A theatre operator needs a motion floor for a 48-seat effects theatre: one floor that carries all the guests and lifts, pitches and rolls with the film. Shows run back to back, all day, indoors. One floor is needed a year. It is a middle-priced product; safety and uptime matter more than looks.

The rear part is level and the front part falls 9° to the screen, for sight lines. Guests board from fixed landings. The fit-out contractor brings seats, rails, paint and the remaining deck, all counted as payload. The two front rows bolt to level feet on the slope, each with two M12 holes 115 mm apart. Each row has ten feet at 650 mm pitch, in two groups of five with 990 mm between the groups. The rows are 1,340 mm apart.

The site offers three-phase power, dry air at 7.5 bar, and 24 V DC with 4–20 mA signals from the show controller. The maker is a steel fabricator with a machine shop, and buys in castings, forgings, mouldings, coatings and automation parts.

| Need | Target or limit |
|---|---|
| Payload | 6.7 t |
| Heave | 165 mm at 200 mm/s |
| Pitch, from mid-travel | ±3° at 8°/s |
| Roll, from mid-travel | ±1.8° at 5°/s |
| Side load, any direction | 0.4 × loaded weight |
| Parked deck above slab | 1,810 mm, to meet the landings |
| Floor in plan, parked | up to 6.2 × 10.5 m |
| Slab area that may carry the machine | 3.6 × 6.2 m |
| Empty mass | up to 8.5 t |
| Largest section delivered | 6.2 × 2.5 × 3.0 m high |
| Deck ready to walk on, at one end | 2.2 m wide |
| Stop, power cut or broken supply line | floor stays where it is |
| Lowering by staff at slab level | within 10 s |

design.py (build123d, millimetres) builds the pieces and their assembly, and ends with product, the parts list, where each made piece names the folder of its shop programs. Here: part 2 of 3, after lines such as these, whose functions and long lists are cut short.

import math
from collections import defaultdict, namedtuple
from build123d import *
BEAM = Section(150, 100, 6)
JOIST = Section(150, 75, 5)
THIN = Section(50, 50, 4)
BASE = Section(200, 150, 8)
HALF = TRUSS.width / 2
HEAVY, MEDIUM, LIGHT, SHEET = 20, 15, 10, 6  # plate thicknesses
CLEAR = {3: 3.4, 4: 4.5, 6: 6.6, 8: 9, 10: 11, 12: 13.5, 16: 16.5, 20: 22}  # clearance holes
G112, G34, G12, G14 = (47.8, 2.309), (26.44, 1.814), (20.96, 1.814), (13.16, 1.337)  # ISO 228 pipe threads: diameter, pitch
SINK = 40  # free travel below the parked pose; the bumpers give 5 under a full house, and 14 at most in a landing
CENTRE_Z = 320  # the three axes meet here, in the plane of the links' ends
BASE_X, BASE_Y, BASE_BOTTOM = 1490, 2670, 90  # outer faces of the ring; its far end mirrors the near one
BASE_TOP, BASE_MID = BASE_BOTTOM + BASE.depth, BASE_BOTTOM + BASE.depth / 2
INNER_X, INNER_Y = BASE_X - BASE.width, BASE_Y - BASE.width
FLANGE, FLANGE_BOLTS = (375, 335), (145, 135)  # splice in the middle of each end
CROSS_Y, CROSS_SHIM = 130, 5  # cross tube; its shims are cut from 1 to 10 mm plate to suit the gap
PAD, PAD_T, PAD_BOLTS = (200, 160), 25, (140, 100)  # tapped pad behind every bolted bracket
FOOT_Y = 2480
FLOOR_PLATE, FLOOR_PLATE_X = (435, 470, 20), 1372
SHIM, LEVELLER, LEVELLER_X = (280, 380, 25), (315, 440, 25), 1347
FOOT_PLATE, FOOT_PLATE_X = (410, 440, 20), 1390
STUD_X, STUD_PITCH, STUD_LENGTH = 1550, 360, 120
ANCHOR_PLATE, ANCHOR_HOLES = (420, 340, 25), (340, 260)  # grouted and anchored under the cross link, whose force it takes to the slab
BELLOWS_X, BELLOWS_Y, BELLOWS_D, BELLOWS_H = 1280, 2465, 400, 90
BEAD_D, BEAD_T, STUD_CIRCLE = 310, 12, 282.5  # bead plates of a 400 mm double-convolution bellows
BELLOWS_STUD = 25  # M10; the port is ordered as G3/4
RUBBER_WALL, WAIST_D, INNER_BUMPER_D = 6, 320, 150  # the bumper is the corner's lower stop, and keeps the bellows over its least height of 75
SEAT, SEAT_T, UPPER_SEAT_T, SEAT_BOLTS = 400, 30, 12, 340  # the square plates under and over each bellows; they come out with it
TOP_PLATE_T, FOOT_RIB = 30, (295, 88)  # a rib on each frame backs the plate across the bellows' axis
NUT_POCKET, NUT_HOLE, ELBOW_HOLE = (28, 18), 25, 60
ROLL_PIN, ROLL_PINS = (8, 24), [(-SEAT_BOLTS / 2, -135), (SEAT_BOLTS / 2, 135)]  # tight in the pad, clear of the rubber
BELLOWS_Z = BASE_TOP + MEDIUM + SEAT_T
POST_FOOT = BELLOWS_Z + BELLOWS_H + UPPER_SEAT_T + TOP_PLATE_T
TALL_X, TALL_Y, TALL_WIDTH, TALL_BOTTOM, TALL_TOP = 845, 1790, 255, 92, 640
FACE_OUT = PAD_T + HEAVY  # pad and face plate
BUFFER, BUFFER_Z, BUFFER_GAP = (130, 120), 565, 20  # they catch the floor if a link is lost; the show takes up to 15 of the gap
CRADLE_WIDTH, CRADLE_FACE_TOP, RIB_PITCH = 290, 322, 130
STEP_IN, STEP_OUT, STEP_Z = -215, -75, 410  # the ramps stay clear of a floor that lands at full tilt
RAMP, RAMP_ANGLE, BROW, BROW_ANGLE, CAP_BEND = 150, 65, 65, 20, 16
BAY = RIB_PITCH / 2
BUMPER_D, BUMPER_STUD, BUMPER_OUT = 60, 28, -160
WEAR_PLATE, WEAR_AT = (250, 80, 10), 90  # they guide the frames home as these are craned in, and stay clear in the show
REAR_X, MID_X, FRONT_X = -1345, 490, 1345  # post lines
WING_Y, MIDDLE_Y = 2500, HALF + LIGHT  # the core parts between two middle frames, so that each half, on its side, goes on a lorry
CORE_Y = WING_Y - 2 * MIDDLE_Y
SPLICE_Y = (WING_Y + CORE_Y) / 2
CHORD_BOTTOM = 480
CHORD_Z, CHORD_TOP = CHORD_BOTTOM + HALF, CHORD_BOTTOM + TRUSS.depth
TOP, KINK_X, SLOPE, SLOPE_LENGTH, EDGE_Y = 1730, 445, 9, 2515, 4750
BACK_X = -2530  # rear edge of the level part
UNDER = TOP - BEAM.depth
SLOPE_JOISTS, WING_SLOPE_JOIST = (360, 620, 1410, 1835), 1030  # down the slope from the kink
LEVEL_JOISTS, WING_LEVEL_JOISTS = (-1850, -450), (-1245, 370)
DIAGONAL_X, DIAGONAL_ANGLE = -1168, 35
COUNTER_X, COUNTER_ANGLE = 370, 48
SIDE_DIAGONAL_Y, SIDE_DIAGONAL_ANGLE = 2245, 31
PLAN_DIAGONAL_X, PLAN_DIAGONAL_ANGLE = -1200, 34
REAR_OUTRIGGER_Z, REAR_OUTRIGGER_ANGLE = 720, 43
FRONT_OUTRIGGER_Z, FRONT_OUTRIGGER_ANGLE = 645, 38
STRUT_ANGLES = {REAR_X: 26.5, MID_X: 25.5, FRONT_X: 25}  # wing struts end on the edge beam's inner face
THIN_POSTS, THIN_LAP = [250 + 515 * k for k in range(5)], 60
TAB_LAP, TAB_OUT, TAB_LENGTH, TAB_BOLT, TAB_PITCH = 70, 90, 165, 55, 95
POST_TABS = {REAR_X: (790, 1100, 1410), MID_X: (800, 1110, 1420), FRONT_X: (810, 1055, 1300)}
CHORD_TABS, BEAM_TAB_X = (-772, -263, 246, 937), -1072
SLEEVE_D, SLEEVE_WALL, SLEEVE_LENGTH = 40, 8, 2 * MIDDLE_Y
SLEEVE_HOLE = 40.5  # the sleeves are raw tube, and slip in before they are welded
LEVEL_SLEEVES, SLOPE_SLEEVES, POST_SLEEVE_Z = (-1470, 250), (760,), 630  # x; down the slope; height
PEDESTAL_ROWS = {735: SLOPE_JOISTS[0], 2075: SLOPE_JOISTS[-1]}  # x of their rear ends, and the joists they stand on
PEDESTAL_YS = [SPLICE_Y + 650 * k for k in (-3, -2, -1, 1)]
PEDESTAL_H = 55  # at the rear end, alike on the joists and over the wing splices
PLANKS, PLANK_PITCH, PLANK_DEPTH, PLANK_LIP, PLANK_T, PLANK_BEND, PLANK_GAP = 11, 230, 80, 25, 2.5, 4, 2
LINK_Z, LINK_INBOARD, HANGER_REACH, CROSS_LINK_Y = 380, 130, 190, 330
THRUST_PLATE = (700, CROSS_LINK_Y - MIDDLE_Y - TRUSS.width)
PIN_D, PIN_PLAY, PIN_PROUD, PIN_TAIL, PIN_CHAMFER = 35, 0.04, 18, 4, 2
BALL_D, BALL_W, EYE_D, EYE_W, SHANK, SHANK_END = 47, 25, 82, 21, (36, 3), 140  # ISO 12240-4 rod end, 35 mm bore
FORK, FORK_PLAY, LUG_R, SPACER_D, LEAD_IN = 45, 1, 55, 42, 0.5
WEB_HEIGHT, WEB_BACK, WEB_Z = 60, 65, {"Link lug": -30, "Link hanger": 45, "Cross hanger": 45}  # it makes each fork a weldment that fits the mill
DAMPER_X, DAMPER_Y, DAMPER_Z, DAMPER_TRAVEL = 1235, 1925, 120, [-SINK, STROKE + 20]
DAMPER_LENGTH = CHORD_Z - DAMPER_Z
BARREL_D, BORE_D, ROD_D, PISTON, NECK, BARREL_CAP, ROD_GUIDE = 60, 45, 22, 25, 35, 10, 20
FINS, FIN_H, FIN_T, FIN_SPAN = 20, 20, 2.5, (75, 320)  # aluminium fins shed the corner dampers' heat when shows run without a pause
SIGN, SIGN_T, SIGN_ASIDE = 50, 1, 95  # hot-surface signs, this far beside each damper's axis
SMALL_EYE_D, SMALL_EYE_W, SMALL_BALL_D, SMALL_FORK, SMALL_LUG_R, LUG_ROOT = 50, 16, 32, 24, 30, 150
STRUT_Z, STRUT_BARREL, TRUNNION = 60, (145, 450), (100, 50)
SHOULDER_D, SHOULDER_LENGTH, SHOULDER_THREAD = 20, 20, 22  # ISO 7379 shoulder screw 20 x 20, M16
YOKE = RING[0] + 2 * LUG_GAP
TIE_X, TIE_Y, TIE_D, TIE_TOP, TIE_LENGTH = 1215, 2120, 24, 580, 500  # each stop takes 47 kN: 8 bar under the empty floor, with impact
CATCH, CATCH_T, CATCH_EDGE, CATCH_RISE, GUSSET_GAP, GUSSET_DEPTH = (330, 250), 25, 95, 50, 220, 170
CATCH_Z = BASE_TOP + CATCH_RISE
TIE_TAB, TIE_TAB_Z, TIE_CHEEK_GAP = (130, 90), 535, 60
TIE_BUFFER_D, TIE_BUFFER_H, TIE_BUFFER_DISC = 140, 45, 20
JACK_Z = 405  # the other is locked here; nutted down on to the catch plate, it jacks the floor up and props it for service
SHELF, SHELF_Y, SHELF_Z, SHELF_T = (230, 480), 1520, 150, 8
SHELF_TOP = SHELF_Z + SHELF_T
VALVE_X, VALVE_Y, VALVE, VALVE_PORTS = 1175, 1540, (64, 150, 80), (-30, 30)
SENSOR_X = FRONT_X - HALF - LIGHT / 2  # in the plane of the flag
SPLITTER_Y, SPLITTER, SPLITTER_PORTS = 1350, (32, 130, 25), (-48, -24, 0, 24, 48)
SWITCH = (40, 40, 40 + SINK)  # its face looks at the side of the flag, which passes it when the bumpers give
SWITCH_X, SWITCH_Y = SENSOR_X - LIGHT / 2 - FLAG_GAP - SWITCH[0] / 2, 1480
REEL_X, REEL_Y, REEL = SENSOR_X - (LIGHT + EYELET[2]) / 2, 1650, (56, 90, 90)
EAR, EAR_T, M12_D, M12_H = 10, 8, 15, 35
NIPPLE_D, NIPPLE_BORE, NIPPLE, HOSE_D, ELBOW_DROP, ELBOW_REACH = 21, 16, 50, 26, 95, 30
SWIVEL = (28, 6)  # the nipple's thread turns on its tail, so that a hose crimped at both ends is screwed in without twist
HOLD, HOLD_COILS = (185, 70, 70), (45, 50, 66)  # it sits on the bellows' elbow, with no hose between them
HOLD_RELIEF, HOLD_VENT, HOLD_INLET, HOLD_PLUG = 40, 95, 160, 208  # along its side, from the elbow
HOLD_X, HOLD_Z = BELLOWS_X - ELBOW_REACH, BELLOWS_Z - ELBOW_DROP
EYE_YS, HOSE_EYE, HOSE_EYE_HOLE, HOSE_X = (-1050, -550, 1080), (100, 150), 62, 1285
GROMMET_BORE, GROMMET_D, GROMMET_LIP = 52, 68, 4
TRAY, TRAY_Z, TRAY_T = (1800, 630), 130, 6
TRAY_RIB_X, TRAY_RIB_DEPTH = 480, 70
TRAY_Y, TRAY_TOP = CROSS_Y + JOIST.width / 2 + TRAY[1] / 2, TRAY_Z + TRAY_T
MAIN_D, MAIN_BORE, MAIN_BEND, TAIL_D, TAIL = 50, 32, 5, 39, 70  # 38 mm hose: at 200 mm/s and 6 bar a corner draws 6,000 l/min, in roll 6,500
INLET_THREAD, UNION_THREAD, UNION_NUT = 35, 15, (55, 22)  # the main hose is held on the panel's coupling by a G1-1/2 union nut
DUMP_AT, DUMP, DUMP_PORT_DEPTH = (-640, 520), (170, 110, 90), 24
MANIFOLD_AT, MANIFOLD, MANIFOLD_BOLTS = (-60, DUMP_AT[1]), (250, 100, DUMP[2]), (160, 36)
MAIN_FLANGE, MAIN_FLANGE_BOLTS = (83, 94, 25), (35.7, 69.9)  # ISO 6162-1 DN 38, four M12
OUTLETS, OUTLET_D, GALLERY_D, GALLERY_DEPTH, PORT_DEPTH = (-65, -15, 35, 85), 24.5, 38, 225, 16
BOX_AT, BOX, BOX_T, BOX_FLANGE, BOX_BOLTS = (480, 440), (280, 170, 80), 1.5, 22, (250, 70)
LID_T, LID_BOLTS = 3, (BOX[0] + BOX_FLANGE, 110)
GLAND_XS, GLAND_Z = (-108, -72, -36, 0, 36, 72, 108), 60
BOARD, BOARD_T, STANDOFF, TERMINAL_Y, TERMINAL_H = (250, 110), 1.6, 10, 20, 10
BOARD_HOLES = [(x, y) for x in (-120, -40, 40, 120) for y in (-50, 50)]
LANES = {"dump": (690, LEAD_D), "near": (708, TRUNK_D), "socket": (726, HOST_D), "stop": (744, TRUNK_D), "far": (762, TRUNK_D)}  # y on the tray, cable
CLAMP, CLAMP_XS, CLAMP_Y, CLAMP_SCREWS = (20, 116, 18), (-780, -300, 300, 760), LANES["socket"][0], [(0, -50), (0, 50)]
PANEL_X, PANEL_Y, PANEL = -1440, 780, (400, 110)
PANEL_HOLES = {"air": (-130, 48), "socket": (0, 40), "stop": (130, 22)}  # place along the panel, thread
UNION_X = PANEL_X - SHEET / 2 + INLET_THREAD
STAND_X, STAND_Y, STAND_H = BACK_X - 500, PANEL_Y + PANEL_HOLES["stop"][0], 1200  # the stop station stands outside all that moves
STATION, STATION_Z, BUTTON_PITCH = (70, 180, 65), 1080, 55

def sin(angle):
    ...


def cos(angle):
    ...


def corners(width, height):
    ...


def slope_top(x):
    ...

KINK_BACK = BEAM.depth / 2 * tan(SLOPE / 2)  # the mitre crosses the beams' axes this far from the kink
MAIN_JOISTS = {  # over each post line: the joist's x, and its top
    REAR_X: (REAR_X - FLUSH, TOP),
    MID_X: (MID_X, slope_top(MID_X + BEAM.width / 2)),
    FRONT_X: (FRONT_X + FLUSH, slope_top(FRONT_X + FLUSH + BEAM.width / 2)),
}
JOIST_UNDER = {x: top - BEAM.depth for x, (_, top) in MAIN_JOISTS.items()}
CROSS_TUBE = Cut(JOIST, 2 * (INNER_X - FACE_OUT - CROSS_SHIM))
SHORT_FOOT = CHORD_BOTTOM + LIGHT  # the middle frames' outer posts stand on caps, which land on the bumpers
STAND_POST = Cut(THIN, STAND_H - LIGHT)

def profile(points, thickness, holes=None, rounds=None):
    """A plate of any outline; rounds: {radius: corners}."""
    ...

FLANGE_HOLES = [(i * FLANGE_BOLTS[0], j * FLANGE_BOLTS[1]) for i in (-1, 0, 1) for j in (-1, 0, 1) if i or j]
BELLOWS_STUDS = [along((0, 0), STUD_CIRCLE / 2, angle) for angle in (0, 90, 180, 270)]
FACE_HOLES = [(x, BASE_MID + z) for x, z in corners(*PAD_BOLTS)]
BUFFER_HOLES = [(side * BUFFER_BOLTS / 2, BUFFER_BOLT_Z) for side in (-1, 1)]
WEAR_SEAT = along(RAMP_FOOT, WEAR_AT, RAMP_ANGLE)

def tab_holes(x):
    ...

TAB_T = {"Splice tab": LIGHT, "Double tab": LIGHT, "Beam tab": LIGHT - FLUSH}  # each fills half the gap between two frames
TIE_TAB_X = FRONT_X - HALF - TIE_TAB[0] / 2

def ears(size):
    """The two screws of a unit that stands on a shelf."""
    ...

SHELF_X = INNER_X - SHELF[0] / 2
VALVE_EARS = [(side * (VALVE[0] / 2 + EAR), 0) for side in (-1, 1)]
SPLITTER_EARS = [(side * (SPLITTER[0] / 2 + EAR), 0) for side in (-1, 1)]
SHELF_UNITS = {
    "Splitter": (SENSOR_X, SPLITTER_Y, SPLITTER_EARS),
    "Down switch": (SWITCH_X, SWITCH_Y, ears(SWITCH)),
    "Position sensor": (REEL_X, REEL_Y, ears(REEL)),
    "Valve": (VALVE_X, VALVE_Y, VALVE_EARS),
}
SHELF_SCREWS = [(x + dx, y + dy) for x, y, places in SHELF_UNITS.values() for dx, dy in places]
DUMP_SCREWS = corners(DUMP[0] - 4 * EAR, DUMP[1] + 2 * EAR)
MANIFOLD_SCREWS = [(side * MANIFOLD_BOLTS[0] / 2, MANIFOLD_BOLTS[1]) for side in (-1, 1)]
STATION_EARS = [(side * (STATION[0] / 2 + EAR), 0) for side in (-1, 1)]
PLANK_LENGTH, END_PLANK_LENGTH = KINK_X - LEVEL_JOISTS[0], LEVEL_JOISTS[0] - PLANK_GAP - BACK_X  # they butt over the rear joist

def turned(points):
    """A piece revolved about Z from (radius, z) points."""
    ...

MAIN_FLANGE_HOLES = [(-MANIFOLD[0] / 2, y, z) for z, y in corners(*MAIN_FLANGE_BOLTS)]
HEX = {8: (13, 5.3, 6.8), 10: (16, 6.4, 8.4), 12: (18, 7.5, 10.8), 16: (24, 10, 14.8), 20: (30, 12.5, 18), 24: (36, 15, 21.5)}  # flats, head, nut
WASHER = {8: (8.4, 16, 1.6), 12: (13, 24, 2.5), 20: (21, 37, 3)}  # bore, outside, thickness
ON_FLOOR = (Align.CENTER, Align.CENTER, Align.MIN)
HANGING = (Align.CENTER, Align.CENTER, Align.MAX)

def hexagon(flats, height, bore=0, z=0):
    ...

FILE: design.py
def make_shoulder_screw():
    tip = -SHOULDER_LENGTH - SHOULDER_THREAD
    with BuildPart() as part:
        add(turned([(0, tip), (8, tip), (8, -SHOULDER_LENGTH), (SHOULDER_D / 2, -SHOULDER_LENGTH), (SHOULDER_D / 2, 0), (15, 0), (15, 14), (0, 14)]))
        add(hexagon(10, 8, z=6), mode=Mode.SUBTRACT)
    return part.part


def make_upper_bead_plate():
    """Its outer face lies at z = 0, with the studs below."""
    with BuildPart() as part:
        Cylinder(BEAD_D / 2, BEAD_T, align=ON_FLOOR)
        with Locations(*BELLOWS_STUDS):
            Cylinder(10 / 2, BELLOWS_STUD, align=HANGING)
    return part.part


def make_lower_bead_plate():
    with BuildPart() as part:
        add(make_upper_bead_plate())
        Hole(G34[0] / 2)
    return part.part


RUBBER_H = BELLOWS_H - 2 * BEAD_T


def make_bellows():
    lobe, mouth = RUBBER_H / 2 - 1, BEAD_D / 2 - 20
    with BuildPart() as part:
        with BuildSketch(Plane.XZ):
            for inset, mode in ((0, Mode.ADD), (RUBBER_WALL, Mode.SUBTRACT)):
                with Locations((0, lobe / 2), (0, RUBBER_H - lobe / 2)):
                    SlotOverall(BELLOWS_D - 2 * inset, lobe - 2 * inset, mode=mode)
                with Locations((0, RUBBER_H / 2)):
                    Rectangle(WAIST_D - 4 * inset, lobe, mode=mode)
            split(bisect_by=Plane.YZ.offset(mouth))
        revolve(axis=Axis.Z)
    return part.part


def make_bellows_bumper():
    with BuildPart() as part:
        add(turned([(20, 0), (INNER_BUMPER_D / 2, 0), (INNER_BUMPER_D / 2 - 15, RUBBER_H), (20, RUBBER_H)]))
        Box(INNER_BUMPER_D, 24, 14, align=ON_FLOOR, mode=Mode.SUBTRACT)  # air way
    return part.part


def eye(diameter, width, ball, neck):
    """The outer ring of a spherical bearing about Z, with a neck along +X."""
    with BuildPart() as part:
        Cylinder(diameter / 2, width)
        Box(neck, diameter * 0.44, width, align=(Align.MIN, Align.CENTER, Align.CENTER))
        Sphere(ball / 2 + 0.03, mode=Mode.SUBTRACT)
    return part.part


def round_along_x(diameter, start, end):
    with BuildPart() as part:
        with BuildSketch(Plane.YZ.offset(start)):
            Circle(diameter / 2)
        extrude(amount=end - start)
    return part.part


def make_rod_end():
    with BuildPart() as part:
        add(eye(EYE_D, EYE_W, BALL_D, 50))
        add(round_along_x(SHANK[0], 46, SHANK_END))
    return part.part


def make_rod_end_ball():
    with BuildPart() as part:
        Sphere(BALL_D / 2)
        Box(BALL_D + 2, BALL_D + 2, BALL_W, mode=Mode.INTERSECT)
        Hole(PIN_D / 2)
    return part.part


def make_damper_ball():
    with BuildPart() as part:
        Sphere(SMALL_BALL_D / 2)
        Box(SMALL_BALL_D + 2, SMALL_BALL_D + 2, SMALL_FORK - 4, mode=Mode.INTERSECT)
        Cylinder(11, SMALL_FORK)
        Hole(16.1 / 2)
    return part.part


def barrel(start, end, rod_at_end):
    """A closed cylinder along X; the rod leaves through a guide."""
    first, last = (BARREL_CAP, ROD_GUIDE) if rod_at_end else (ROD_GUIDE, BARREL_CAP)
    with BuildPart() as part:
        add(round_along_x(BARREL_D, start, end))
        chamfer(part.edges().filter_by(GeomType.CIRCLE), 4)
        add(round_along_x(BORE_D, start + first, end - last), mode=Mode.SUBTRACT)
        add(round_along_x(ROD_D + 0.1, *((end - last - 1, end) if rod_at_end else (start, start + first + 1))), mode=Mode.SUBTRACT)
    return part.part


def piston_rod(length):
    with BuildPart() as part:
        add(eye(SMALL_EYE_D, SMALL_EYE_W, SMALL_BALL_D, NECK))
        add(round_along_x(ROD_D, NECK - 5, length))
        add(round_along_x(BORE_D - 0.1, length - PISTON, length))
    return part.part


def make_damper_barrel():
    with BuildPart() as part:
        add(eye(SMALL_EYE_D, SMALL_EYE_W, SMALL_BALL_D, NECK + 2))
        add(barrel(NECK, DAMPER_LENGTH - NECK - SINK, True))
        with BuildSketch(Plane.YZ.offset(FIN_SPAN[0])):
            with PolarLocations(BARREL_D / 2, FINS):
                Rectangle(2 * FIN_H, FIN_T)
            Circle(BARREL_D / 2 - 1, mode=Mode.SUBTRACT)
        extrude(amount=FIN_SPAN[1] - FIN_SPAN[0])
    return part.part


def make_damper_rod():
    return piston_rod(DAMPER_LENGTH - NECK - BARREL_CAP - SINK)


def make_strut_barrel():
    """Its trunnion block lies at the origin and is tapped M16 along Y."""
    with BuildPart() as part:
        Box(TRUNNION[1], TRUNNION[0], TRUNNION[0])
        add(round_along_x(BORE_D, -TRUNNION[1], TRUNNION[1]), mode=Mode.SUBTRACT)
        add(barrel(*[z - CENTRE_Z for z in STRUT_BARREL], False))
        with Locations(*[Plane((0, side * TRUNNION[0] / 2, 0), z_dir=(0, side, 0)) for side in (-1, 1)]):
            Hole(16 / 2, SHOULDER_THREAD + 3)
    return part.part


def make_strut_rod():
    return piston_rod(STRUT_BARREL[1] - STRUT_Z - BARREL_CAP - SINK)


BUMPER_H = CHORD_BOTTOM - STEP_Z - LIGHT


def make_bumper():
    r = BUMPER_D / 2
    return turned([(0, -BUMPER_STUD), (5, -BUMPER_STUD), (5, 0), (r, 0), (r, BUMPER_H - 6), (r - 6, BUMPER_H), (0, BUMPER_H)])


SIDE_BUFFER_DEPTH = BASE_X + PAD_T - FRONT_X - HALF - BUFFER_GAP
END_BUFFER_DEPTH = BASE_Y + PAD_T - WING_Y - HALF - BUFFER_GAP
BUFFER_TAPS = [(x, z - BUFFER_Z, 0) for x, z in BUFFER_HOLES]


def block_buffer(depth):
    with BuildPart() as part:
        Box(*BUFFER, depth, align=ON_FLOOR)
        fillet(part.edges().group_by(Axis.Z)[-1], 6)
        with Locations(*[Plane(place, z_dir=(0, 0, -1)) for place in BUFFER_TAPS]):
            Hole(10 / 2, 20)
    return part.part


def make_side_buffer():
    return block_buffer(SIDE_BUFFER_DEPTH)


def make_end_buffer():
    return block_buffer(END_BUFFER_DEPTH)


def make_tie_buffer():
    r, thread, bore = TIE_BUFFER_D / 2, TIE_D / 2, TIE_D / 2 + 3
    return turned([(thread, 0), (r, 0), (r, TIE_BUFFER_H - 2), (r - 2, TIE_BUFFER_H), (bore, TIE_BUFFER_H), (bore, TIE_BUFFER_DISC), (thread, TIE_BUFFER_DISC)])


def make_grommet():
    bore, groove, rim, z = GROMMET_BORE / 2, HOSE_EYE_HOLE / 2, GROMMET_D / 2, LIGHT / 2
    half = [(bore, z + GROMMET_LIP), (rim - 2, z + GROMMET_LIP), (rim, z), (groove, z)]
    return turned(half + [(r, -z) for r, z in half[::-1]])


def make_warning_sign():
    """A triangle; the middle of its lower edge lies at the origin."""
    return profile([(-SIGN / 2, 0), (SIGN / 2, 0), (0, SIGN * sin(60))], SIGN_T)


def make_cable_clamp():
    """Its slots lie in the tray's lanes, along X."""
    with BuildPart() as part:
        Box(*CLAMP, align=ON_FLOOR)
        for lane, d in LANES.values():
            with Locations((0, lane - CLAMP_Y, 0)):
                Box(CLAMP[0], d + 0.5, d + 1, align=ON_FLOOR, mode=Mode.SUBTRACT)
        with Locations(*CLAMP_SCREWS):
            Hole(CLEAR[6] / 2)
    return part.part


def make_tube_plug():
    """Its head lies on the tube's end, at z = 0."""
    with BuildPart() as part:
        for inset, height in ((0, 5), (THIN.wall, -14)):
            with BuildSketch():
                RectangleRounded(THIN.depth - 2 * inset, THIN.width - 2 * inset, 2 * THIN.wall - inset)
            extrude(amount=height)
        Box(THIN.depth - 4 * THIN.wall, THIN.width - 4 * THIN.wall, 14, align=HANGING, mode=Mode.SUBTRACT)
    return part.part


def make_hose_nipple():
    with BuildPart() as part:
        Cylinder(G34[0] / 2, 11, align=HANGING)
        add(hexagon(32, 10))
        Cylinder(SWIVEL[0] / 2, 10 + SWIVEL[1], align=ON_FLOOR)
        Cylinder(NIPPLE_D / 2, NIPPLE, align=ON_FLOOR)
        Hole(NIPPLE_BORE / 2)
    return part.part


def make_elbow():
    with BuildPart() as part:
        Cylinder(G34[0] / 2, BEAD_T, align=HANGING)
        Cylinder(16, ELBOW_DROP + 16, align=ON_FLOOR)
        add(hexagon(36, 14, z=ELBOW_DROP - 35))
        with Locations((0, 0, ELBOW_DROP)):
            add(round_along_x(30, 0, ELBOW_REACH))
            add(round_along_x(G34[0], ELBOW_REACH, ELBOW_REACH + 11))
            add(round_along_x(NIPPLE_BORE, 0, ELBOW_REACH + 11), mode=Mode.SUBTRACT)
        with Locations((0, 0, ELBOW_DROP + 9)):
            Cylinder(9, ELBOW_DROP + 9 + BEAD_T, align=HANGING, mode=Mode.SUBTRACT)
    return part.part


def unit(size, screws, plugs=()):
    """A housing with screw ears at its foot, and M12 plugs that stand on it at (x, y, z)."""
    with BuildPart() as part:
        Box(*size, align=ON_FLOOR)
        fillet(part.edges().filter_by(Axis.Z), 4)
        with Locations(*screws):
            Box(2 * EAR + 1, 2 * EAR + 1, EAR_T, align=ON_FLOOR)
            Hole(CLEAR[6] / 2)
        for place in plugs:
            with Locations(place):
                Cylinder(M12_D / 2, M12_H, align=ON_FLOOR)
    return part.part


VALVE_PLUG = (0, -VALVE[1] / 2 + 10, VALVE[2])
VALVE_THREADS = list(zip(VALVE_PORTS, (G14, G34)))  # transducer, silencer


def make_valve():
    with BuildPart() as part:
        add(unit(VALVE, VALVE_EARS, [VALVE_PLUG]))
        with Locations(*[Plane((0, side * VALVE[1] / 2, VALVE[2] / 2), z_dir=(0, side, 0)) for side in (-1, 1)]):
            Hole(G34[0] / 2, PORT_DEPTH)
        for y, thread in VALVE_THREADS:
            with Locations((0, y, VALVE[2])):
                Hole(thread[0] / 2, PORT_DEPTH)
    return part.part


HOLD_THREADS = [(HOLD_RELIEF, G12), (HOLD_INLET, G34)]


def make_hold_valve():
    """Its outlet lies at the origin; relief port, lowering throttle, inlet and plug are on its +Y side."""
    side = lambda x, y=HOLD[1] / 2: Plane((x, y, 0), z_dir=(0, 1, 0))
    with BuildPart() as part:
        Box(*HOLD, align=(Align.MIN, Align.CENTER, Align.CENTER))
        fillet(part.edges().filter_by(Axis.X), 6)
        with Locations((HOLD[0], 0, 0)):
            Box(*HOLD_COILS, align=(Align.MIN, Align.CENTER, Align.CENTER))
        with Locations(side(HOLD_VENT)):
            Cylinder(9, 30, align=ON_FLOOR)
        with Locations(side(HOLD_PLUG, HOLD_COILS[1] / 2)):
            Cylinder(M12_D / 2, M12_H, align=ON_FLOOR)
        with Locations(Plane((0, 0, 0), z_dir=(-1, 0, 0))):
            Hole(G34[0] / 2, PORT_DEPTH)
        for x, thread in HOLD_THREADS:
            with Locations(side(x)):
                Hole(thread[0] / 2, PORT_DEPTH)
    return part.part


def screw_in(thread, flats, diameter, height):
    with BuildPart() as part:
        Cylinder(thread[0] / 2, 11, align=HANGING)
        add(hexagon(flats, 10))
        Cylinder(diameter / 2, height, align=ON_FLOOR)
        chamfer(part.edges().group_by(Axis.Z)[-1], 2)
    return part.part


TRANSDUCER_H = 75


def make_transducer():
    return screw_in(G14, 19, 18, TRANSDUCER_H)


def make_silencer():
    return screw_in(G34, 32, 31, 80)


def make_relief_valve():
    return screw_in(G12, 24, 22, 60)


def make_splitter():
    return unit(SPLITTER, SPLITTER_EARS, [(0, y, SPLITTER[2]) for y in SPLITTER_PORTS])


def make_down_switch():
    return unit(SWITCH, ears(SWITCH))


REEL_PLUG = (0, -32, REEL[2])


def make_position_sensor():
    with BuildPart() as part:
        add(unit(REEL, ears(REEL), [REEL_PLUG]))
        with Locations((0, 0, REEL[2])):
            Cone(10, 5, 20, align=ON_FLOOR)  # the wire's outlet
    return part.part


DUMP_PLUG = (40, 0, DUMP[2] + 60)


def make_dump_valve():
    with BuildPart() as part:
        add(unit(DUMP, DUMP_SCREWS, [DUMP_PLUG]))
        with Locations((DUMP_PLUG[0], 0, DUMP[2])):
            Box(40, 40, DUMP_PLUG[2] - DUMP[2], align=ON_FLOOR)  # pilot solenoid
        with Locations((-DUMP_PLUG[0], 0, DUMP[2])):
            Cylinder(35, 170, align=ON_FLOOR)  # silencer
        with Locations(*[Plane((side * DUMP[0] / 2, 0, DUMP[2] / 2), z_dir=(side, 0, 0)) for side in (-1, 1)]):
            Hole(G112[0] / 2, DUMP_PORT_DEPTH)
    return part.part


def make_hose_tail():
    with BuildPart() as part:
        Cylinder(G112[0] / 2, DUMP_PORT_DEPTH - 4, align=HANGING)
        add(hexagon(55, 14))
        Cylinder(TAIL_D / 2, TAIL, align=ON_FLOOR)
        Hole(MAIN_BORE / 2)
    return part.part


def make_flange_tail():
    with BuildPart() as part:
        with BuildSketch():
            RectangleRounded(*MAIN_FLANGE[:2], 12)
        extrude(amount=MAIN_FLANGE[2])
        Cylinder(TAIL_D / 2, MAIN_FLANGE[2] + TAIL, align=ON_FLOOR)
        Hole(MAIN_BORE / 2)
        with Locations(*corners(*MAIN_FLANGE_BOLTS)):
            Hole(CLEAR[12] / 2)
    return part.part


def make_union_tail():
    """Its seat lies at z = 0, inside the nut."""
    with BuildPart() as part:
        add(hexagon(*UNION_NUT, z=-UNION_THREAD))
        Cylinder(G112[0] / 2, UNION_THREAD, align=HANGING, mode=Mode.SUBTRACT)
        Cylinder(TAIL_D / 2, TAIL, align=ON_FLOOR)
        Hole(MAIN_BORE / 2)
    return part.part


PANEL_DEPTH = 50  # the panel's sockets reach this far behind its face


def make_air_inlet():
    r, bore = G112[0] / 2, MAIN_BORE / 2
    return turned([(bore, -INLET_THREAD), (r, -INLET_THREAD), (r, 0), (33, 0), (33, 12), (27, 12), (27, 50), (bore, 50)])


def make_socket():
    r = PANEL_HOLES["socket"][1] / 2
    return turned([(0, -PANEL_DEPTH), (10, -PANEL_DEPTH), (r - 3, -22), (r, -22), (r, 0), (27, 0), (27, 6), (22, 6), (22, 28), (19, 28), (19, 10), (0, 10)])


STOP_PLUG = 55


def make_stop_socket():
    """With the lead's plug in it."""
    r = PANEL_HOLES["stop"][1] / 2
    return turned([(0, -PANEL_DEPTH), (r - 3, -PANEL_DEPTH), (r - 3, -22), (r, -22), (r, 0),
                   (15, 0), (15, 4), (12, 4), (12, 35), (7, STOP_PLUG), (0, STOP_PLUG)])


STATION_GLAND = (0, -STATION[1] / 2, STATION[2] / 2)


def make_stop_station():
    """Its lid lies towards +Z with the key switch for lowering; the lead comes in from -Y."""
    with BuildPart() as part:
        add(unit(STATION, STATION_EARS))
        with Locations((0, -BUTTON_PITCH, STATION[2])):
            Cylinder(15, 12, align=ON_FLOOR)
            Box(3, 22, 34, align=ON_FLOOR)
        with Locations(Plane(STATION_GLAND, z_dir=(0, -1, 0))):
            Cylinder(10, 25, align=ON_FLOOR)
    return part.part


def make_reset_button():
    return turned([(0, 0), (15, 0), (15, 10), (11, 10), (11, 12), (0, 12)])


def make_stop_button():
    return turned([(0, 0), (15, 0), (15, 12), (10, 12), (10, 20), (20, 20), (20, 28), (12, 34), (0, 35)])


# ================================================================ where the copies go, in the order in which they are fitted
X, Y, Z = Vector(1, 0, 0), Vector(0, 1, 0), Vector(0, 0, 1)
DOWN_SLOPE, OFF_SLOPE = Vector(cos(SLOPE), 0, -sin(SLOPE)), Vector(sin(SLOPE), 0, cos(SLOPE))
QUARTERS = [(1, -1), (1, 1), (-1, -1), (-1, 1)]
ENDS = {-1: "near", 1: "far"}
PLACES, BODIES, JOINS, GROUPS = defaultdict(list), defaultdict(list, base=[]), [], []
JOINTS, LOOPS, SPRINGS, CABLES, PADS = [], [], [], [], {}


def lay(at, x=X, y=Z):
    """The place of a piece whose own X runs along x, and whose own Y leans towards y."""
    return Plane(at, x_dir=x, z_dir=x.cross(y)).location


def stand(at, z=Z, x=None):
    """The place of a piece whose own Z runs along z."""
    return Plane(at, x_dir=x or (Y if abs(z.X) > 0.5 else X - z * z.X), z_dir=z).location


def rising(way, angle):
    return way * cos(angle) + Z * sin(angle)


def on_slope(down, y):
    """A point on the axis of the sloping beams."""
    return Vector(KINK_X, y, TOP) + DOWN_SLOPE * down - OFF_SLOPE * (BEAM.depth / 2)


def weld(copy, *others):
    JOINS.extend([copy, other, "weld"] for other in others)  # MIG fillets


def copies(piece, part):
    return [place * part for place in PLACES[piece]]


class Bench:
    """What is put together in one place: its steps, and the body that its pieces belong to."""

    def __init__(self, body, name=None):
        self.body, self.name, self.steps = body, name, []

    def step(self, names, way, travel):
        """The way in is a direction, or a list of straight moves from the place outward."""
        route = {"path": [list(move) for move in way]} if isinstance(way, list) else {"from": [round(v, 6) for v in way], "travel": travel}
        self.steps.append({"put": list(names), **(route if self.steps else {})})

    def copy(self, piece, place, body=None):
        PLACES[piece].append(place)
        name = f"{piece}-{len(PLACES[piece])}"
        BODIES[body or self.body].append(name)
        return name

    def put(self, piece, place, way=Z, welds=(), travel=300, body=None):
        name = self.copy(piece, place, body)
        weld(name, *welds)
        self.step([name], way, travel)
        return name

    def screw(self, piece, points, way, travel=80, body=None):
        """Fasteners that all come from one side."""
        names = [self.copy(piece, stand(point, way), body) for point in points]
        self.step(names, way, travel)
        return names

    def unit(self, parts, way=Z, travel=300):
        """The parts of bought units, each as (piece, place, body)."""
        names = [self.copy(*part) for part in parts]
        self.step(names, way, travel)
        return names

    def mount(self, bench, way=Z, travel=800):
        GROUPS.append({"group": bench.name, "steps": bench.steps})
        self.step(["@" + bench.name], way, travel)


# ---------------------------------------------------------------- base
TALL_BRACKETS = [(Vector(sx * TALL_X, sy * BASE_Y, 0), Y * sy) for sx, sy in QUARTERS] + [(Vector(s * BASE_X, -s * TALL_Y, 0), X * s) for s in (1, -1)]
CRADLES = [(Vector(MID_X, s * BASE_Y, 0), Y * s) for s in ENDS] + [(Vector(s * BASE_X, 0, 0), X * s) for s in (1, -1)]
LINKS = {  # base pin, floor pin
    "front link": (Vector(TALL_X, LINK_INBOARD - INNER_Y, LINK_Z), Vector(TALL_X, -MIDDLE_Y - HANGER_REACH, CENTRE_Z)),
    "rear link": (Vector(-TALL_X, LINK_INBOARD - INNER_Y, LINK_Z), Vector(-TALL_X, -MIDDLE_Y - HANGER_REACH, CENTRE_Z)),
    "cross link": (Vector(LINK_INBOARD - INNER_X, CROSS_LINK_Y, LINK_Z), Vector(FRONT_X - HANGER_REACH, CROSS_LINK_Y, CENTRE_Z)),
}


def level(start, end):
    return Vector(end.X - start.X, end.Y - start.Y, 0).normalized()


def fork(bench, piece, pin, toward, gap, thickness, holder, way):
    """Two lugs that stand astride a pin; they are welded with a gauge bolted between them."""
    return [bench.put(piece, lay(pin + toward.cross(Z) * (side * (gap + thickness) / 2), toward), way, [holder]) for side in (-1, 1)]


def link_fork(bench, piece, pin, toward, holders, way):
    """Two lugs on their web. They are bored as one on the mill, and then welded on with a gauge pin in the bore."""
    across, yoke = toward.cross(Z), Bench(bench.body, f"fork {len(PLACES['Fork web']) + 1}")
    web = yoke.put("Fork web", lay(pin - toward * WEB_BACK + Z * WEB_Z[piece], across))
    for side in (-1, 1):
        yoke.put(piece, lay(pin + across * (side * (FORK + MEDIUM) / 2), toward), across * side, [web, *holders])
    bench.mount(yoke, way, 300)


def striker(bench, root, out, chord):
    """The wedge that faces the buffer of the tall bracket at root."""
    inset = BASE_X - FRONT_X if out.X else BASE_Y - WING_Y
    bench.put("Striker", lay(root - out * inset + Z * CHORD_BOTTOM, -Z, out), -Z, [chord])


def bolt_on(bench, bracket, root, out, tube, bolt):
    """Welds a tapped pad to the tube, and bolts the bracket to it."""
    across = Z.cross(out)
    bench.put("Bracket pad", lay(root + out * (PAD_T / 2) + Z * BASE_MID, across), out, [tube])
    bench.mount(bracket, out, 400)
    points = [root + across * x + Z * z + out * FACE_OUT for x, z in FACE_HOLES]
    if bolt == "Cradle bolt":
        bench.screw("Cradle washer", points, out)
        points = [point + out * WASHER[20][2] for point in points]
    bench.screw(bolt, points, out)


def tall_bracket(bench, root, out, tube):
    across, bracket = Z.cross(out), Bench("base", f"tall bracket {len(PLACES['Bracket face']) + 1}")
    face = bracket.put("Bracket face", lay(root + out * (PAD_T + HEAVY / 2), across))
    for side in (-1, 1):
        bracket.put("Bracket cheek", lay(root + across * (side * (TALL_WIDTH + HEAVY) / 2), out), across * side, [face, tube])
    bolt_on(bench, bracket, root, out, tube, "Bracket bolt")


def cradle(bench, root, out, tube):
    across, bracket = Z.cross(out), Bench("base", f"cradle {len(PLACES['Cradle face']) + 1}")
    face = bracket.put("Cradle face", lay(root + out * (PAD_T + HEAVY / 2), across))
    ribs = [bracket.put("Cradle rib", lay(root + across * (k * RIB_PITCH), out), Z, [face, tube]) for k in (0, -1, 1)]
    bracket.put("Cradle cap", lay(root, out), Z, ribs)
    bolt_on(bench, bracket, root, out, tube, "Cradle bolt")


def base_half(sx):
    """One side tube with its two half ends, and all that is welded to them."""
    bench, out = Bench("base", "front half" if sx > 0 else "rear half"), X * sx
    side = bench.put("Side tube", lay((sx * (BASE_X - BASE.width / 2), -INNER_Y, BASE_MID), Y))
    ends = {}
    for sy in ENDS:
        at = lambda x, y, z: Vector(sx * x, sy * y, z)
        middle, away = BASE_Y - BASE.width / 2, Y * sy
        ends[sy] = end = bench.put("End tube", lay(at(HEAVY, middle, BASE_MID), out), away, [side])
        bench.put("End cap", lay(at(BASE_X - LIGHT / 2, middle, BASE_MID), Z, Y), out, [end])
        bench.put("Splice flange", lay(at(HEAVY / 2, middle, BASE_MID), Y), -out, [end])
        bench.put("Foot plate", lay(at(FOOT_PLATE_X, FOOT_Y, BASE_BOTTOM - FOOT_PLATE[2] / 2), out, away), -Z, [side, end])
        PADS[sx, sy] = bench.put("Corner pad", Pos(at(BELLOWS_X, BELLOWS_Y, BASE_TOP + MEDIUM / 2)), Z, [side, end])
        gussets = fork(bench, "Catch gusset", at(INNER_X, TIE_Y, BASE_TOP), out, GUSSET_GAP, LIGHT, side, -out)
        bench.put("Catch plate", lay(at(TIE_X - CATCH_EDGE + CATCH[0] / 2, TIE_Y, CATCH_Z + CATCH_T / 2), out, away), Z, gussets)
        fork(bench, "Lower damper lug", at(DAMPER_X, DAMPER_Y, DAMPER_Z), out, SMALL_FORK, LIGHT, side, -out)
        bench.put("Valve shelf", lay(at(SHELF_X, SHELF_Y, SHELF_Z + SHELF_T / 2), out, away), -out, [side])
    bench.put("Bracket pad", lay((sx * (INNER_X - PAD_T / 2), CROSS_Y, BASE_MID), Y), -out, [side])
    for y in EYE_YS:
        bench.put("Hose eye", lay((sx * (INNER_X - HOSE_EYE[0] / 2), y, BASE_MID), out), -out, [side])
    for pin, other in LINKS.values():
        if pin.X * sx > 0:
            toward = level(pin, other)
            link_fork(bench, "Link lug", pin, toward, [side if abs(toward.X) > 0.5 else ends[-1]], Z)
    for build, places in ((tall_bracket, TALL_BRACKETS), (cradle, CRADLES)):
        for root, way in places:
            if root.X * sx > 0:
                build(bench, root, way, side if way.X else ends[round(way.Y)])
    if sx < 0:
        bench.put("Panel", lay((PANEL_X, PANEL_Y, BASE_TOP + PANEL[1] / 2), Y), Z, [side])
        under = Vector(BASE.width / 2 - BASE_X, CROSS_LINK_Y, ANCHOR_PLATE[2])
        stub = bench.put("Anchor stub", lay(under, Z, Y), -Z, [side])
        bench.put("Anchor plate", Pos(under - Z * (ANCHOR_PLATE[2] / 2)), -Z, [stub])
    return bench

def base(site):
    studs = [Vector(sx * STUD_X, sy * FOOT_Y + side * STUD_PITCH / 2, 0) for sx, sy in QUARTERS for side in (-1, 1)]
    floors = site.unit([("Floor plate", lay((sx * FLOOR_PLATE_X, sy * FOOT_Y, FLOOR_PLATE[2] / 2), X * sx, Y * sx), "base") for sx, sy in QUARTERS])
    for (sx, sy), floor in zip(QUARTERS, floors):  # the packs are tacked once the base is level
        shim = site.put("Shim plate", Pos(sx * LEVELLER_X, sy * FOOT_Y, FLOOR_PLATE[2] + SHIM[2] / 2), Z, [floor])
        site.put("Levelling plate", Pos(sx * LEVELLER_X, sy * FOOT_Y, FLOOR_PLATE[2] + SHIM[2] + LEVELLER[2] / 2), Z, [shim])
    site.screw("Foot stud", [stud + Z * STUD_LENGTH for stud in studs], Z)
    site.screw("Nut M20", [stud + Z * (BASE_BOTTOM - FOOT_PLATE[2] - HEX[20][2]) for stud in studs], Z)
    for sx in (1, -1):
        site.mount(base_half(sx))
    site.screw("Nut M20", [stud + Z * BASE_BOTTOM for stud in studs], Z, 40)
    for sy in ENDS:
        for column in (-FLANGE_BOLTS[0], 0, FLANGE_BOLTS[0]):
            holes = [Vector(0, sy * (BASE_Y - BASE.width / 2) + y, BASE_MID + z) for y, z in FLANGE_HOLES if y == column]
            site.screw("Flange bolt", [hole + X * HEAVY for hole in holes], X)
            for fastener, grip in (("Splice washer", HEAVY), ("Lock nut M20", HEAVY + WASHER[20][2])):
                site.screw(fastener, [hole - X * grip for hole in holes], -X, 40)

    bench, centre = Bench("base", "cross member"), Vector(0, CROSS_Y, BASE_MID)
    tube = bench.put("Cross tube", lay(centre - X * (CROSS_TUBE.length / 2)))
    for sx in (1, -1):
        bench.put("Cross flange", lay(centre + X * (sx * (CROSS_TUBE.length + HEAVY) / 2), Y), X * sx, [tube])
    fork(bench, "Strut lug", Z * STRUT_Z, Y, SMALL_FORK, LIGHT, tube, -Y)
    tray = bench.put("Service tray", Pos(0, TRAY_Y, TRAY_Z + TRAY_T / 2), Y, [tube])
    for sx in (1, -1):
        bench.put("Tray rib", lay((sx * TRAY_RIB_X, CROSS_Y + JOIST.width / 2, 0), Y), -Z, [tube, tray])
    site.mount(bench, [Y * -400, Z * 800])
    for sx in (1, -1):
        site.put("Cross shim", lay(centre + X * (sx * (INNER_X - PAD_T - CROSS_SHIM / 2)), Y), [Y * -400, Z * 800])
        site.screw("Cradle bolt", [centre + Vector(sx * CROSS_TUBE.length / 2, y, z) for y, z in corners(*PAD_BOLTS)], X * -sx)

    for root, out in TALL_BRACKETS:
        across = Z.cross(out)
        site.put("Side buffer" if out.X else "End buffer", stand(root + out * PAD_T + Z * BUFFER_Z, -out, -across))
        site.screw("Buffer bolt", [root + across * x + Z * z + out * FACE_OUT for x, z in BUFFER_HOLES], out)
    for root, out in CRADLES:
        across, seat, off = Z.cross(out), root + out * WEAR_SEAT[0] + Z * WEAR_SEAT[1], rising(out, RAMP_ANGLE + 90)
        site.put("Wear plate", stand(seat + off * (LIGHT + WEAR_PLATE[2] / 2), off, across))
        for fastener, z in (("Wear washer", 0), ("Wear bolt", WASHER[8][2])):
            site.screw(fastener, [seat + across * x - off * z for x in (-BAY, BAY)], -off)
        holes = [root + across * x + out * BUMPER_OUT + Z * STEP_Z for x in (-BAY, BAY)]
        site.screw("Bumper", [hole + Z * LIGHT for hole in holes], Z)
        site.unit([("Lock nut M10", stand(hole, -Z), "base") for hole in holes], [Z * -30, out * -150])


def bellows(site):
    for sx, sy in QUARTERS:
        foot = Vector(sx * BELLOWS_X, sy * BELLOWS_Y, BELLOWS_Z)
        head, bench = foot + Z * BELLOWS_H, Bench("base", f"bellows {len(SPRINGS) + 1}")
        parts = bench.unit([
            ("Lower bead plate", Pos(foot), "base"),
            ("Bellows bumper", Pos(foot + Z * BEAD_T), "base"),
            ("Bellows", Pos(foot + Z * BEAD_T), "base"),
            ("Upper bead plate", stand(head, -Z), "floor"),
        ])
        JOINS.append([parts[1], parts[0], "glue"])  # the bumper comes bonded to its plate
        SPRINGS.append({"copy": parts[2], "from": ["base", list(foot + Z * BEAD_T)], "to": ["floor", list(head - Z * BEAD_T)]})
        bench.put("Bellows adapter", stand(foot - Z * (SEAT_T / 2), -Z), -Z)
        bench.screw("Lock nut M10", [foot + Vector(x, y, NUT_POCKET[1] - SEAT_T) for x, y in BELLOWS_STUDS], -Z)
        pins = site.screw("Spring pin", [Vector(foot.X + x, foot.Y - y, BASE_TOP) for x, y in ROLL_PINS], Z, 50)
        JOINS.extend([pin, PADS[sx, sy], "press"] for pin in pins)
        site.mount(bench)
        for fastener, z in (("Adapter washer", 0), ("Adapter bolt", WASHER[12][2])):
            site.screw(fastener, [foot + Vector(x, y, z) for x, y in corners(SEAT_BOLTS, SEAT_BOLTS)], Z)
        site.put("Elbow", stand(foot, -Z, X * -sx), [Z * -65, X * (-sx * 250), Z * 600])
        outlet, inward, side = Vector(sx * HOLD_X, sy * BELLOWS_Y, HOLD_Z), X * -sx, Y * -sy
        site.put("Hold valve", lay(outlet, inward, side), [inward * 15, side * 180, inward * 190, Z * 600])
        for piece, x in (("Relief valve", HOLD_RELIEF), ("Hose nipple", HOLD_INLET)):
            site.put(piece, stand(outlet + inward * x + side * (HOLD[1] / 2), side), [side * 45, inward * (290 - x), Z * 600])
        site.put("Upper adapter", Pos(head + Z * (UPPER_SEAT_T / 2)), body="floor")
        site.screw("Lock nut M10", [head + Vector(x, y, UPPER_SEAT_T) for x, y in BELLOWS_STUDS], Z, body="floor")


# ---------------------------------------------------------------- air and electrics
def services(site):
    for sx, sy in QUARTERS:
        at = lambda x, y, z=0: Vector(sx * x, sy * y, SHELF_TOP + z)
        for piece, (x, y, _) in SHELF_UNITS.items():
            site.put(piece, stand(at(x, y), Z, X * sy), X * -sx)
        site.screw("Unit screw", [at(x, y, EAR_T) for x, y in SHELF_SCREWS], Z)
        for side in (-1, 1):
            site.screw("Hose nipple", [at(VALVE_X, VALVE_Y + side * VALVE[1] / 2, VALVE[2] / 2)], Y * (side * sy), 30)
        for piece, y in zip(("Transducer", "Silencer"), VALVE_PORTS):
            site.screw(piece, [at(VALVE_X, VALVE_Y + y, VALVE[2])], Z)

    dump, block, box = (Vector(*place, TRAY_TOP) for place in (DUMP_AT, MANIFOLD_AT, BOX_AT))
    site.put("Dump valve", Pos(dump))
    site.screw("Tray screw", [dump + Vector(x, y, EAR_T) for x, y in DUMP_SCREWS], Z)
    for side in (-1, 1):
        site.screw("Hose tail", [dump + Vector(side * DUMP[0] / 2, 0, DUMP[2] / 2)], X * side)
    bench, middle = Bench("base", "manifold"), block + Z * (MANIFOLD[2] / 2)
    bench.put("Manifold", Pos(middle))
    bench.put("Flange tail", stand(middle - X * (MANIFOLD[0] / 2), -X, Z), -X)
    bench.screw("Flange screw", [middle + Vector(place) - X * MAIN_FLANGE[2] for place in MAIN_FLANGE_HOLES], -X, 130)
    bench.screw("Hose nipple", [middle + Vector(x, -MANIFOLD[1] / 2) for x in OUTLETS], -Y)
    site.mount(bench)
    site.screw("Manifold screw", [block + Vector(x, y, MANIFOLD[2]) for x, y in MANIFOLD_SCREWS], Z)

    bench = Bench("base", "control box")
    case = bench.put("Control box", Pos(box))
    pressed = bench.screw("Clinch nut", [box + Vector(x, y, BOX[2] - BOX_T) for x, y in corners(*LID_BOLTS)], -Z, 20)
    pressed += bench.screw("Standoff", [box + Vector(x, y) for x, y in BOARD_HOLES], Z, 20)
    JOINS.extend([part, case, "press"] for part in pressed)
    bench.screw("Gland", [box + Vector(x, BOX[1] / 2, GLAND_Z) for x in GLAND_XS], Y)
    bench.screw("Gland nut", [box + Vector(x, BOX[1] / 2 - BOX_T, GLAND_Z) for x in GLAND_XS], -Y, 30)
    site.mount(bench)
    site.screw("Box screw", [box + Vector(x, y, BOX_T) for x, y in corners(*BOX_BOLTS)], Z, 100)
    site.put("Interface board", Pos(box + Z * STANDOFF))
    site.screw("Board screw", [box + Vector(x, y, STANDOFF + BOARD_T) for x, y in BOARD_HOLES], Z)
    site.put("Box lid", Pos(box + Z * (BOX[2] + LID_T / 2)))
    site.screw("Lid screw", [box + Vector(x, y, BOX[2] + LID_T) for x, y in corners(*LID_BOLTS)], Z)

    for piece, (y, _) in zip(("Air inlet", "Socket", "Stop socket"), PANEL_HOLES.values()):
        hole = Vector(PANEL_X, PANEL_Y + y, BASE_TOP + PANEL[1] / 2)
        site.screw(piece, [hole - X * (SHEET / 2)], -X)
        site.screw(piece + " nut", [hole + X * (SHEET / 2)], X)
    site.screw("Union tail", [(UNION_X, PANEL_Y + PANEL_HOLES["air"][0], BASE_TOP + PANEL[1] / 2)], X)
    for sx in (1, -1):
        for y in EYE_YS:
            site.screw("Grommet", [Vector(sx * HOSE_X, y, BASE_MID)], Y, 40)
    clamps = [Vector(x, CLAMP_Y, TRAY_TOP) for x in CLAMP_XS]
    site.screw("Cable clamp", clamps, Z)
    site.screw("Clamp screw", [clamp + Vector(x, y, CLAMP[2]) for clamp in clamps for x, y in CLAMP_SCREWS], Z)


def stop_stand(site):
    """Stop, reset and lowering key at hand height, behind the floor's rear edge."""
    bench, foot = Bench("base", "stop stand"), Vector(STAND_X, STAND_Y, LIGHT)
    sole = bench.put("Stand foot", Pos(foot - Z * (LIGHT / 2)))
    post = bench.put("Stand post", lay(foot, Z, X), Z, [sole])
    back = Vector(STAND_X - THIN.width / 2 - LIGHT, STAND_Y, STATION_Z)
    bench.put("Stand head", lay(back + X * (LIGHT / 2), -Y), -X, [post])
    plugs = bench.screw("Tube plug", [foot + Z * STAND_POST.length], Z)
    JOINS.append([*plugs, post, "press"])
    lid = back - X * STATION[2]
    parts = (("Stop station", back), ("Stop button", lid + Z * BUTTON_PITCH), ("Reset button", lid))
    bench.unit([(piece, lay(at, -Y), "base") for piece, at in parts], -X)
    bench.screw("Unit screw", [back + Vector(-EAR_T, y) for y, _ in STATION_EARS], -X)
    site.mount(bench)


# ---------------------------------------------------------------- truss
def sleeve_points(y):
    """Where a frame's sleeves lie, each on the bottom of its hole, and what each goes through."""
    points = [(Vector(x, y, TOP - BEAM.depth / 2), "beam") for x in LEVEL_SLEEVES] + [(on_slope(down, y), "slope") for down in SLOPE_SLEEVES]
    points += [(Vector(x, y, POST_SLEEVE_Z), x) for x in STRUT_ANGLES if abs(y) <= MIDDLE_Y]
    return [(point - Z * ((SLEEVE_HOLE - SLEEVE_D) / 2), holder) for point, holder in points]


def frame(y, name, tabs=0):
    """A flat cross frame, welded on a jig while bolted to its mate; tabs is the side on which it has them."""
    bench = Bench("floor", name)
    chord = bench.put("Cross chord", lay((REAR_X + HALF, y, CHORD_Z)))
    if tabs:
        uprights = (("Rear post", REAR_X, POST_FOOT), ("Mid post", MID_X, CHORD_TOP), ("Front post", FRONT_X, POST_FOOT))
    else:
        uprights = (("Short rear post", REAR_X, SHORT_FOOT), ("Centre post", MID_X, CHORD_TOP), ("Short front post", FRONT_X, SHORT_FOOT))
    posts = {x: bench.put(piece, lay((x, y, z), Z, X), Y, [chord]) for piece, x, z in uprights}
    flat = bench.put("Level beam", lay((BACK_X + BEAM.width, y, TOP - BEAM.depth / 2)), Y, [posts[REAR_X]])
    sloping = bench.put("Slope beam", lay(on_slope(KINK_BACK, y), DOWN_SLOPE), Y, [flat, posts[MID_X], posts[FRONT_X]])
    bench.put("Rear outrigger", lay((REAR_X - HALF, y, REAR_OUTRIGGER_Z), rising(-X, REAR_OUTRIGGER_ANGLE)), Y, [posts[REAR_X], flat])
    bench.put("Front outrigger", lay((FRONT_X + HALF, y, FRONT_OUTRIGGER_Z), rising(X, FRONT_OUTRIGGER_ANGLE)), Y, [posts[FRONT_X], sloping])
    if y == -MIDDLE_Y:
        bench.put("Counter diagonal", lay((COUNTER_X, y, CHORD_TOP), rising(-X, COUNTER_ANGLE)), Y, [chord, flat])
    elif abs(y) != CORE_Y:
        bench.put("Diagonal", lay((DIAGONAL_X, y, CHORD_TOP), rising(X, DIAGONAL_ANGLE)), Y, [chord, flat])
    members = {"chord": chord, "beam": flat, "slope": sloping, **posts}
    for point, holder in sleeve_points(y):
        bench.put("Splice sleeve", lay(point, Y), Y, [members[holder]])
    for x, sx in ((REAR_X, -1), (FRONT_X, 1)):
        if tabs:
            rib = Vector(x + sx * (HALF - 5 - FOOT_RIB[0] / 2), y + tabs * (HALF + LIGHT / 2), POST_FOOT + FOOT_RIB[1] / 2)
            members["rib", x] = bench.put("Foot rib", lay(rib), Y * tabs, [posts[x], chord])
        else:
            bench.put("Post cap", Pos(x, y, CHORD_BOTTOM + LIGHT / 2), -Z, [posts[x]])
    for piece, at, out, holder in splice_tabs() if tabs else ():
        root = at + Y * (y + tabs * (HALF + LIGHT - TAB_T[piece] / 2))
        bench.put(piece, lay(root, out, Y.cross(out)), Y * tabs, [members[holder]])
    return bench, members


def splice_tabs():
    """Piece, root, the way it stands out, and what it is welded to."""
    tabs = [("Splice tab", Vector(x + side * HALF, 0, z), X * side, x) for x, side in ((REAR_X, 1), (FRONT_X, -1)) for z in POST_TABS[x]]
    tabs += [("Double tab", Vector(MID_X, 0, z), X, MID_X) for z in POST_TABS[MID_X]]
    tabs += [("Splice tab", Vector(x, 0, CHORD_TOP), Z, "chord") for x in CHORD_TABS]
    return tabs + [("Beam tab", Vector(BEAM_TAB_X, 0, UNDER), -Z, "beam")]


def through_bolts(site, y, way):
    """Bolts two frames together by their sleeves."""
    washer = WASHER[20][2]
    for point, _ in sleeve_points(y):
        site.screw("Splice washer", [point + way * SLEEVE_LENGTH], way, body="floor")
        site.screw("Through bolt", [point + way * (SLEEVE_LENGTH + washer)], way, 450, "floor")
        for fastener, grip in (("Splice washer", SLEEVE_LENGTH), ("Lock nut M20", SLEEVE_LENGTH + washer)):
            site.screw(fastener, [point - way * grip], -way, 200, "floor")


def splice(site, sy):
    """Bolts a wing to the core once its posts bear on the top plates: the top beams first, which take its pull, then the tabs, two bolts at a time."""
    through_bolts(site, sy * SPLICE_Y, Y * sy)
    for piece, at, out, _ in splice_tabs():
        for reach in (-HALF - TAB_BOLT, HALF + TAB_BOLT) if piece == "Double tab" else (TAB_BOLT,):
            holes = [at + out * x + Y.cross(out) * y + Y * (sy * SPLICE_Y) for x, y in tab_holes(reach)]
            bolt, grip, away = "Beam bolt" if piece == "Beam tab" else "Tab bolt", TAB_T[piece], Y * sy
            site.unit([(bolt, stand(hole + away * grip, away), "floor") for hole in holes], [away * 150, out * 60])
            for fastener, depth in (("Splice washer", grip), ("Lock nut M20", grip + WASHER[20][2])):
                site.unit([(fastener, stand(hole - away * depth, -away), "floor") for hole in holes], [away * -50, out * math.copysign(60, reach)])


def pedestals(bench, piece, height, ys, holders):
    """One or more in each row; holders: what carries them, by the row's joist."""
    for x, down in PEDESTAL_ROWS.items():
        for y in ys:
            bench.put(piece, Pos(x, y, slope_top(x) + height), Z, [holders[down]])


def plank(bench, k, edge, rear, front):
    """One row of the deck, stitch welded at its lips."""
    y = (k + 1.5 - PLANKS) * PLANK_PITCH - SPLICE_Y
    bench.put("Plank", lay((KINK_X - PLANK_LENGTH / 2, y, TOP), Y), Z, [rear, front])
    bench.put("End plank", lay((BACK_X + END_PLANK_LENGTH / 2, y, TOP), Y), Z, [edge, rear])


def corner_fittings(bench, sx, sy, chord, end):
    """What the core carries over one bellows: top plate, tie tab with its cheeks, damper lugs and flag."""
    at, out, away = lambda x, y, z: Vector(sx * x, sy * y, z), X * sx, Y * sy
    x = FRONT_X if sx > 0 else REAR_X
    bench.put("Top plate", Pos(at(BELLOWS_X, BELLOWS_Y, POST_FOOT - TOP_PLATE_T / 2)), -Z, [end[x], end["rib", x]])
    cheeks = fork(bench, "Tie cheek", at(FRONT_X - HALF, TIE_Y, 0), out, TIE_CHEEK_GAP, LIGHT, chord, -out)
    bench.put("Tie tab", lay(at(TIE_TAB_X, TIE_Y, TIE_TAB_Z + HEAVY / 2), out, away), -out, [chord, *cheeks])
    fork(bench, "Upper damper lug", at(DAMPER_X, DAMPER_Y, CHORD_Z), out, SMALL_FORK, LIGHT, chord, -out)
    bench.put("Sensor flag", lay(at(SENSOR_X, SWITCH_Y, 0), away), -out, [chord])
    for root, way in TALL_BRACKETS:
        if way.X == sx and root.Y * sy > 0:
            striker(bench, root, way, chord)


def tie_rod(bench, sx, sy):
    at = lambda z: Vector(sx * TIE_X, sy * TIE_Y, z)
    bench.put("Tie rod", Pos(at(TIE_TOP)), -Z, travel=100)
    bench.screw("Tie nut", [at(TIE_TAB_Z + HEAVY)], Z)
    bench.put("Tie nut", Pos(at(JACK_Z + HEAVY)), -Z, travel=400)
    bench.put("Tie disc", Pos(at(JACK_Z + HEAVY / 2)), -Z, travel=400)
    bench.screw("Tie lock nut", [at(JACK_Z)], -Z, 400)


def core_half(sy):
    """A middle frame and an end frame, joined by chords, joists and diagonals."""
    bench, away = Bench("floor", f"{ENDS[sy]} core"), Y * sy
    jig, middle = frame(sy * MIDDLE_Y, f"{ENDS[sy]} middle frame")
    bench.mount(jig)
    inner, start = sy * (MIDDLE_Y + HALF), sy * (MIDDLE_Y + BEAM.width / 2)
    chords = {x: bench.put("Long chord", lay((x, inner, CHORD_Z), away), away, [middle["chord" if x == MID_X else x]]) for x in STRUT_ANGLES}
    jig, end = frame(sy * CORE_Y, f"{ENDS[sy]} core frame", sy)
    bench.mount(jig, away)
    flats, slopes = [middle["beam"], end["beam"]], [middle["slope"], end["slope"]]
    way = away * cos(PLAN_DIAGONAL_ANGLE) + X * sin(PLAN_DIAGONAL_ANGLE)
    bench.put("Plan diagonal", lay((PLAN_DIAGONAL_X, inner, CHORD_Z), way, X), -Z, [middle["chord"], end["chord"]])
    if sy < 0:
        for name in ("front link", "rear link"):
            link_fork(bench, "Link hanger", LINKS[name][1], -Y, [middle["chord"]], -Z)
        yoke = Bench("floor", "gimbal yoke")
        bridge = yoke.put("Gimbal bridge", Pos(0, -MIDDLE_Y, CHORD_BOTTOM - MEDIUM / 2))
        lugs = [yoke.put("Gimbal lug", lay((side * (YOKE + MEDIUM) / 2, 0, CENTRE_Z), -Y), X * side, [bridge, middle["chord"]]) for side in (-1, 1)]
        bench.mount(yoke, -Z, 300)
    else:
        beam = bench.put("Thrust beam", lay((MID_X + HALF, CROSS_LINK_Y, CHORD_Z)), -Z, [chords[MID_X], chords[FRONT_X]])
        bench.put("Thrust plate", Pos(MID_X + HALF + THRUST_PLATE[0] / 2, inner + THRUST_PLATE[1] / 2, CHORD_Z), -Z, [beam, middle["chord"], chords[MID_X]])
        link_fork(bench, "Cross hanger", LINKS["cross link"][1], -X, [beam, chords[MID_X], chords[FRONT_X]], -Z)
    open_ends = {}
    for (x, (joist_x, top)), diagonal in zip(MAIN_JOISTS.items(), ("Rear diagonal", "Mid diagonal", "Front diagonal")):
        weld(chords[x], end["chord" if x == MID_X else x])
        joist = bench.put("Main joist", lay((joist_x, start, top - BEAM.depth / 2), away), Z, flats if x == REAR_X else slopes)
        bench.put(diagonal, lay((x, sy * SIDE_DIAGONAL_Y, CHORD_TOP), rising(-away, SIDE_DIAGONAL_ANGLE)), X, [chords[x], joist])
        if x == MID_X:
            continue
        sx = 1 if x > 0 else -1
        corner_fittings(bench, sx, sy, chords[x], end)
        for y in THIN_POSTS:
            foot, head = (Vector(x - sx * (HALF + THIN.width / 2), sy * y, z) for z in (CHORD_TOP - THIN_LAP, JOIST_UNDER[x] + THIN_LAP))
            open_ends[bench.put("Front thin post" if sx > 0 else "Rear thin post", lay(foot, Z, X), Z, [chords[x], joist], 1300)] = head
    level_joists = [bench.put("Core joist", lay((x, start, TOP - JOIST.depth / 2), away), Z, flats) for x in LEVEL_JOISTS]
    joists = {down: bench.put("Core joist", lay(on_slope(down, start), away, OFF_SLOPE), OFF_SLOPE, slopes) for down in SLOPE_JOISTS}
    pedestals(bench, "Pedestal", PEDESTAL_H, [sy * y for y in PEDESTAL_YS if y < CORE_Y], joists)
    back = bench.put("Core edge", lay((BACK_X + BEAM.width / 2, sy, TOP - BEAM.depth / 2), away), -X, flats)
    bench.put("Core edge", lay(on_slope(SLOPE_LENGTH - BEAM.width / 2, sy), away, OFF_SLOPE), DOWN_SLOPE, slopes)
    if sy < 0:
        plank(bench, PLANKS - 1, back, *level_joists)
        for side, lug in zip((-1, 1), lugs):
            JOINS.append([bench.put("Gimbal bush", stand((side * YOKE / 2, 0, CENTRE_Z), X * side), X * -side, travel=40), lug, "press"])
    JOINS.extend([plug, post, "press"] for plug, post in zip(bench.screw("Tube plug", open_ends.values(), Z, 120), open_ends))  # the lower ends drain
    for sx in (1, -1):
        tie_rod(bench, sx, sy)
    return bench
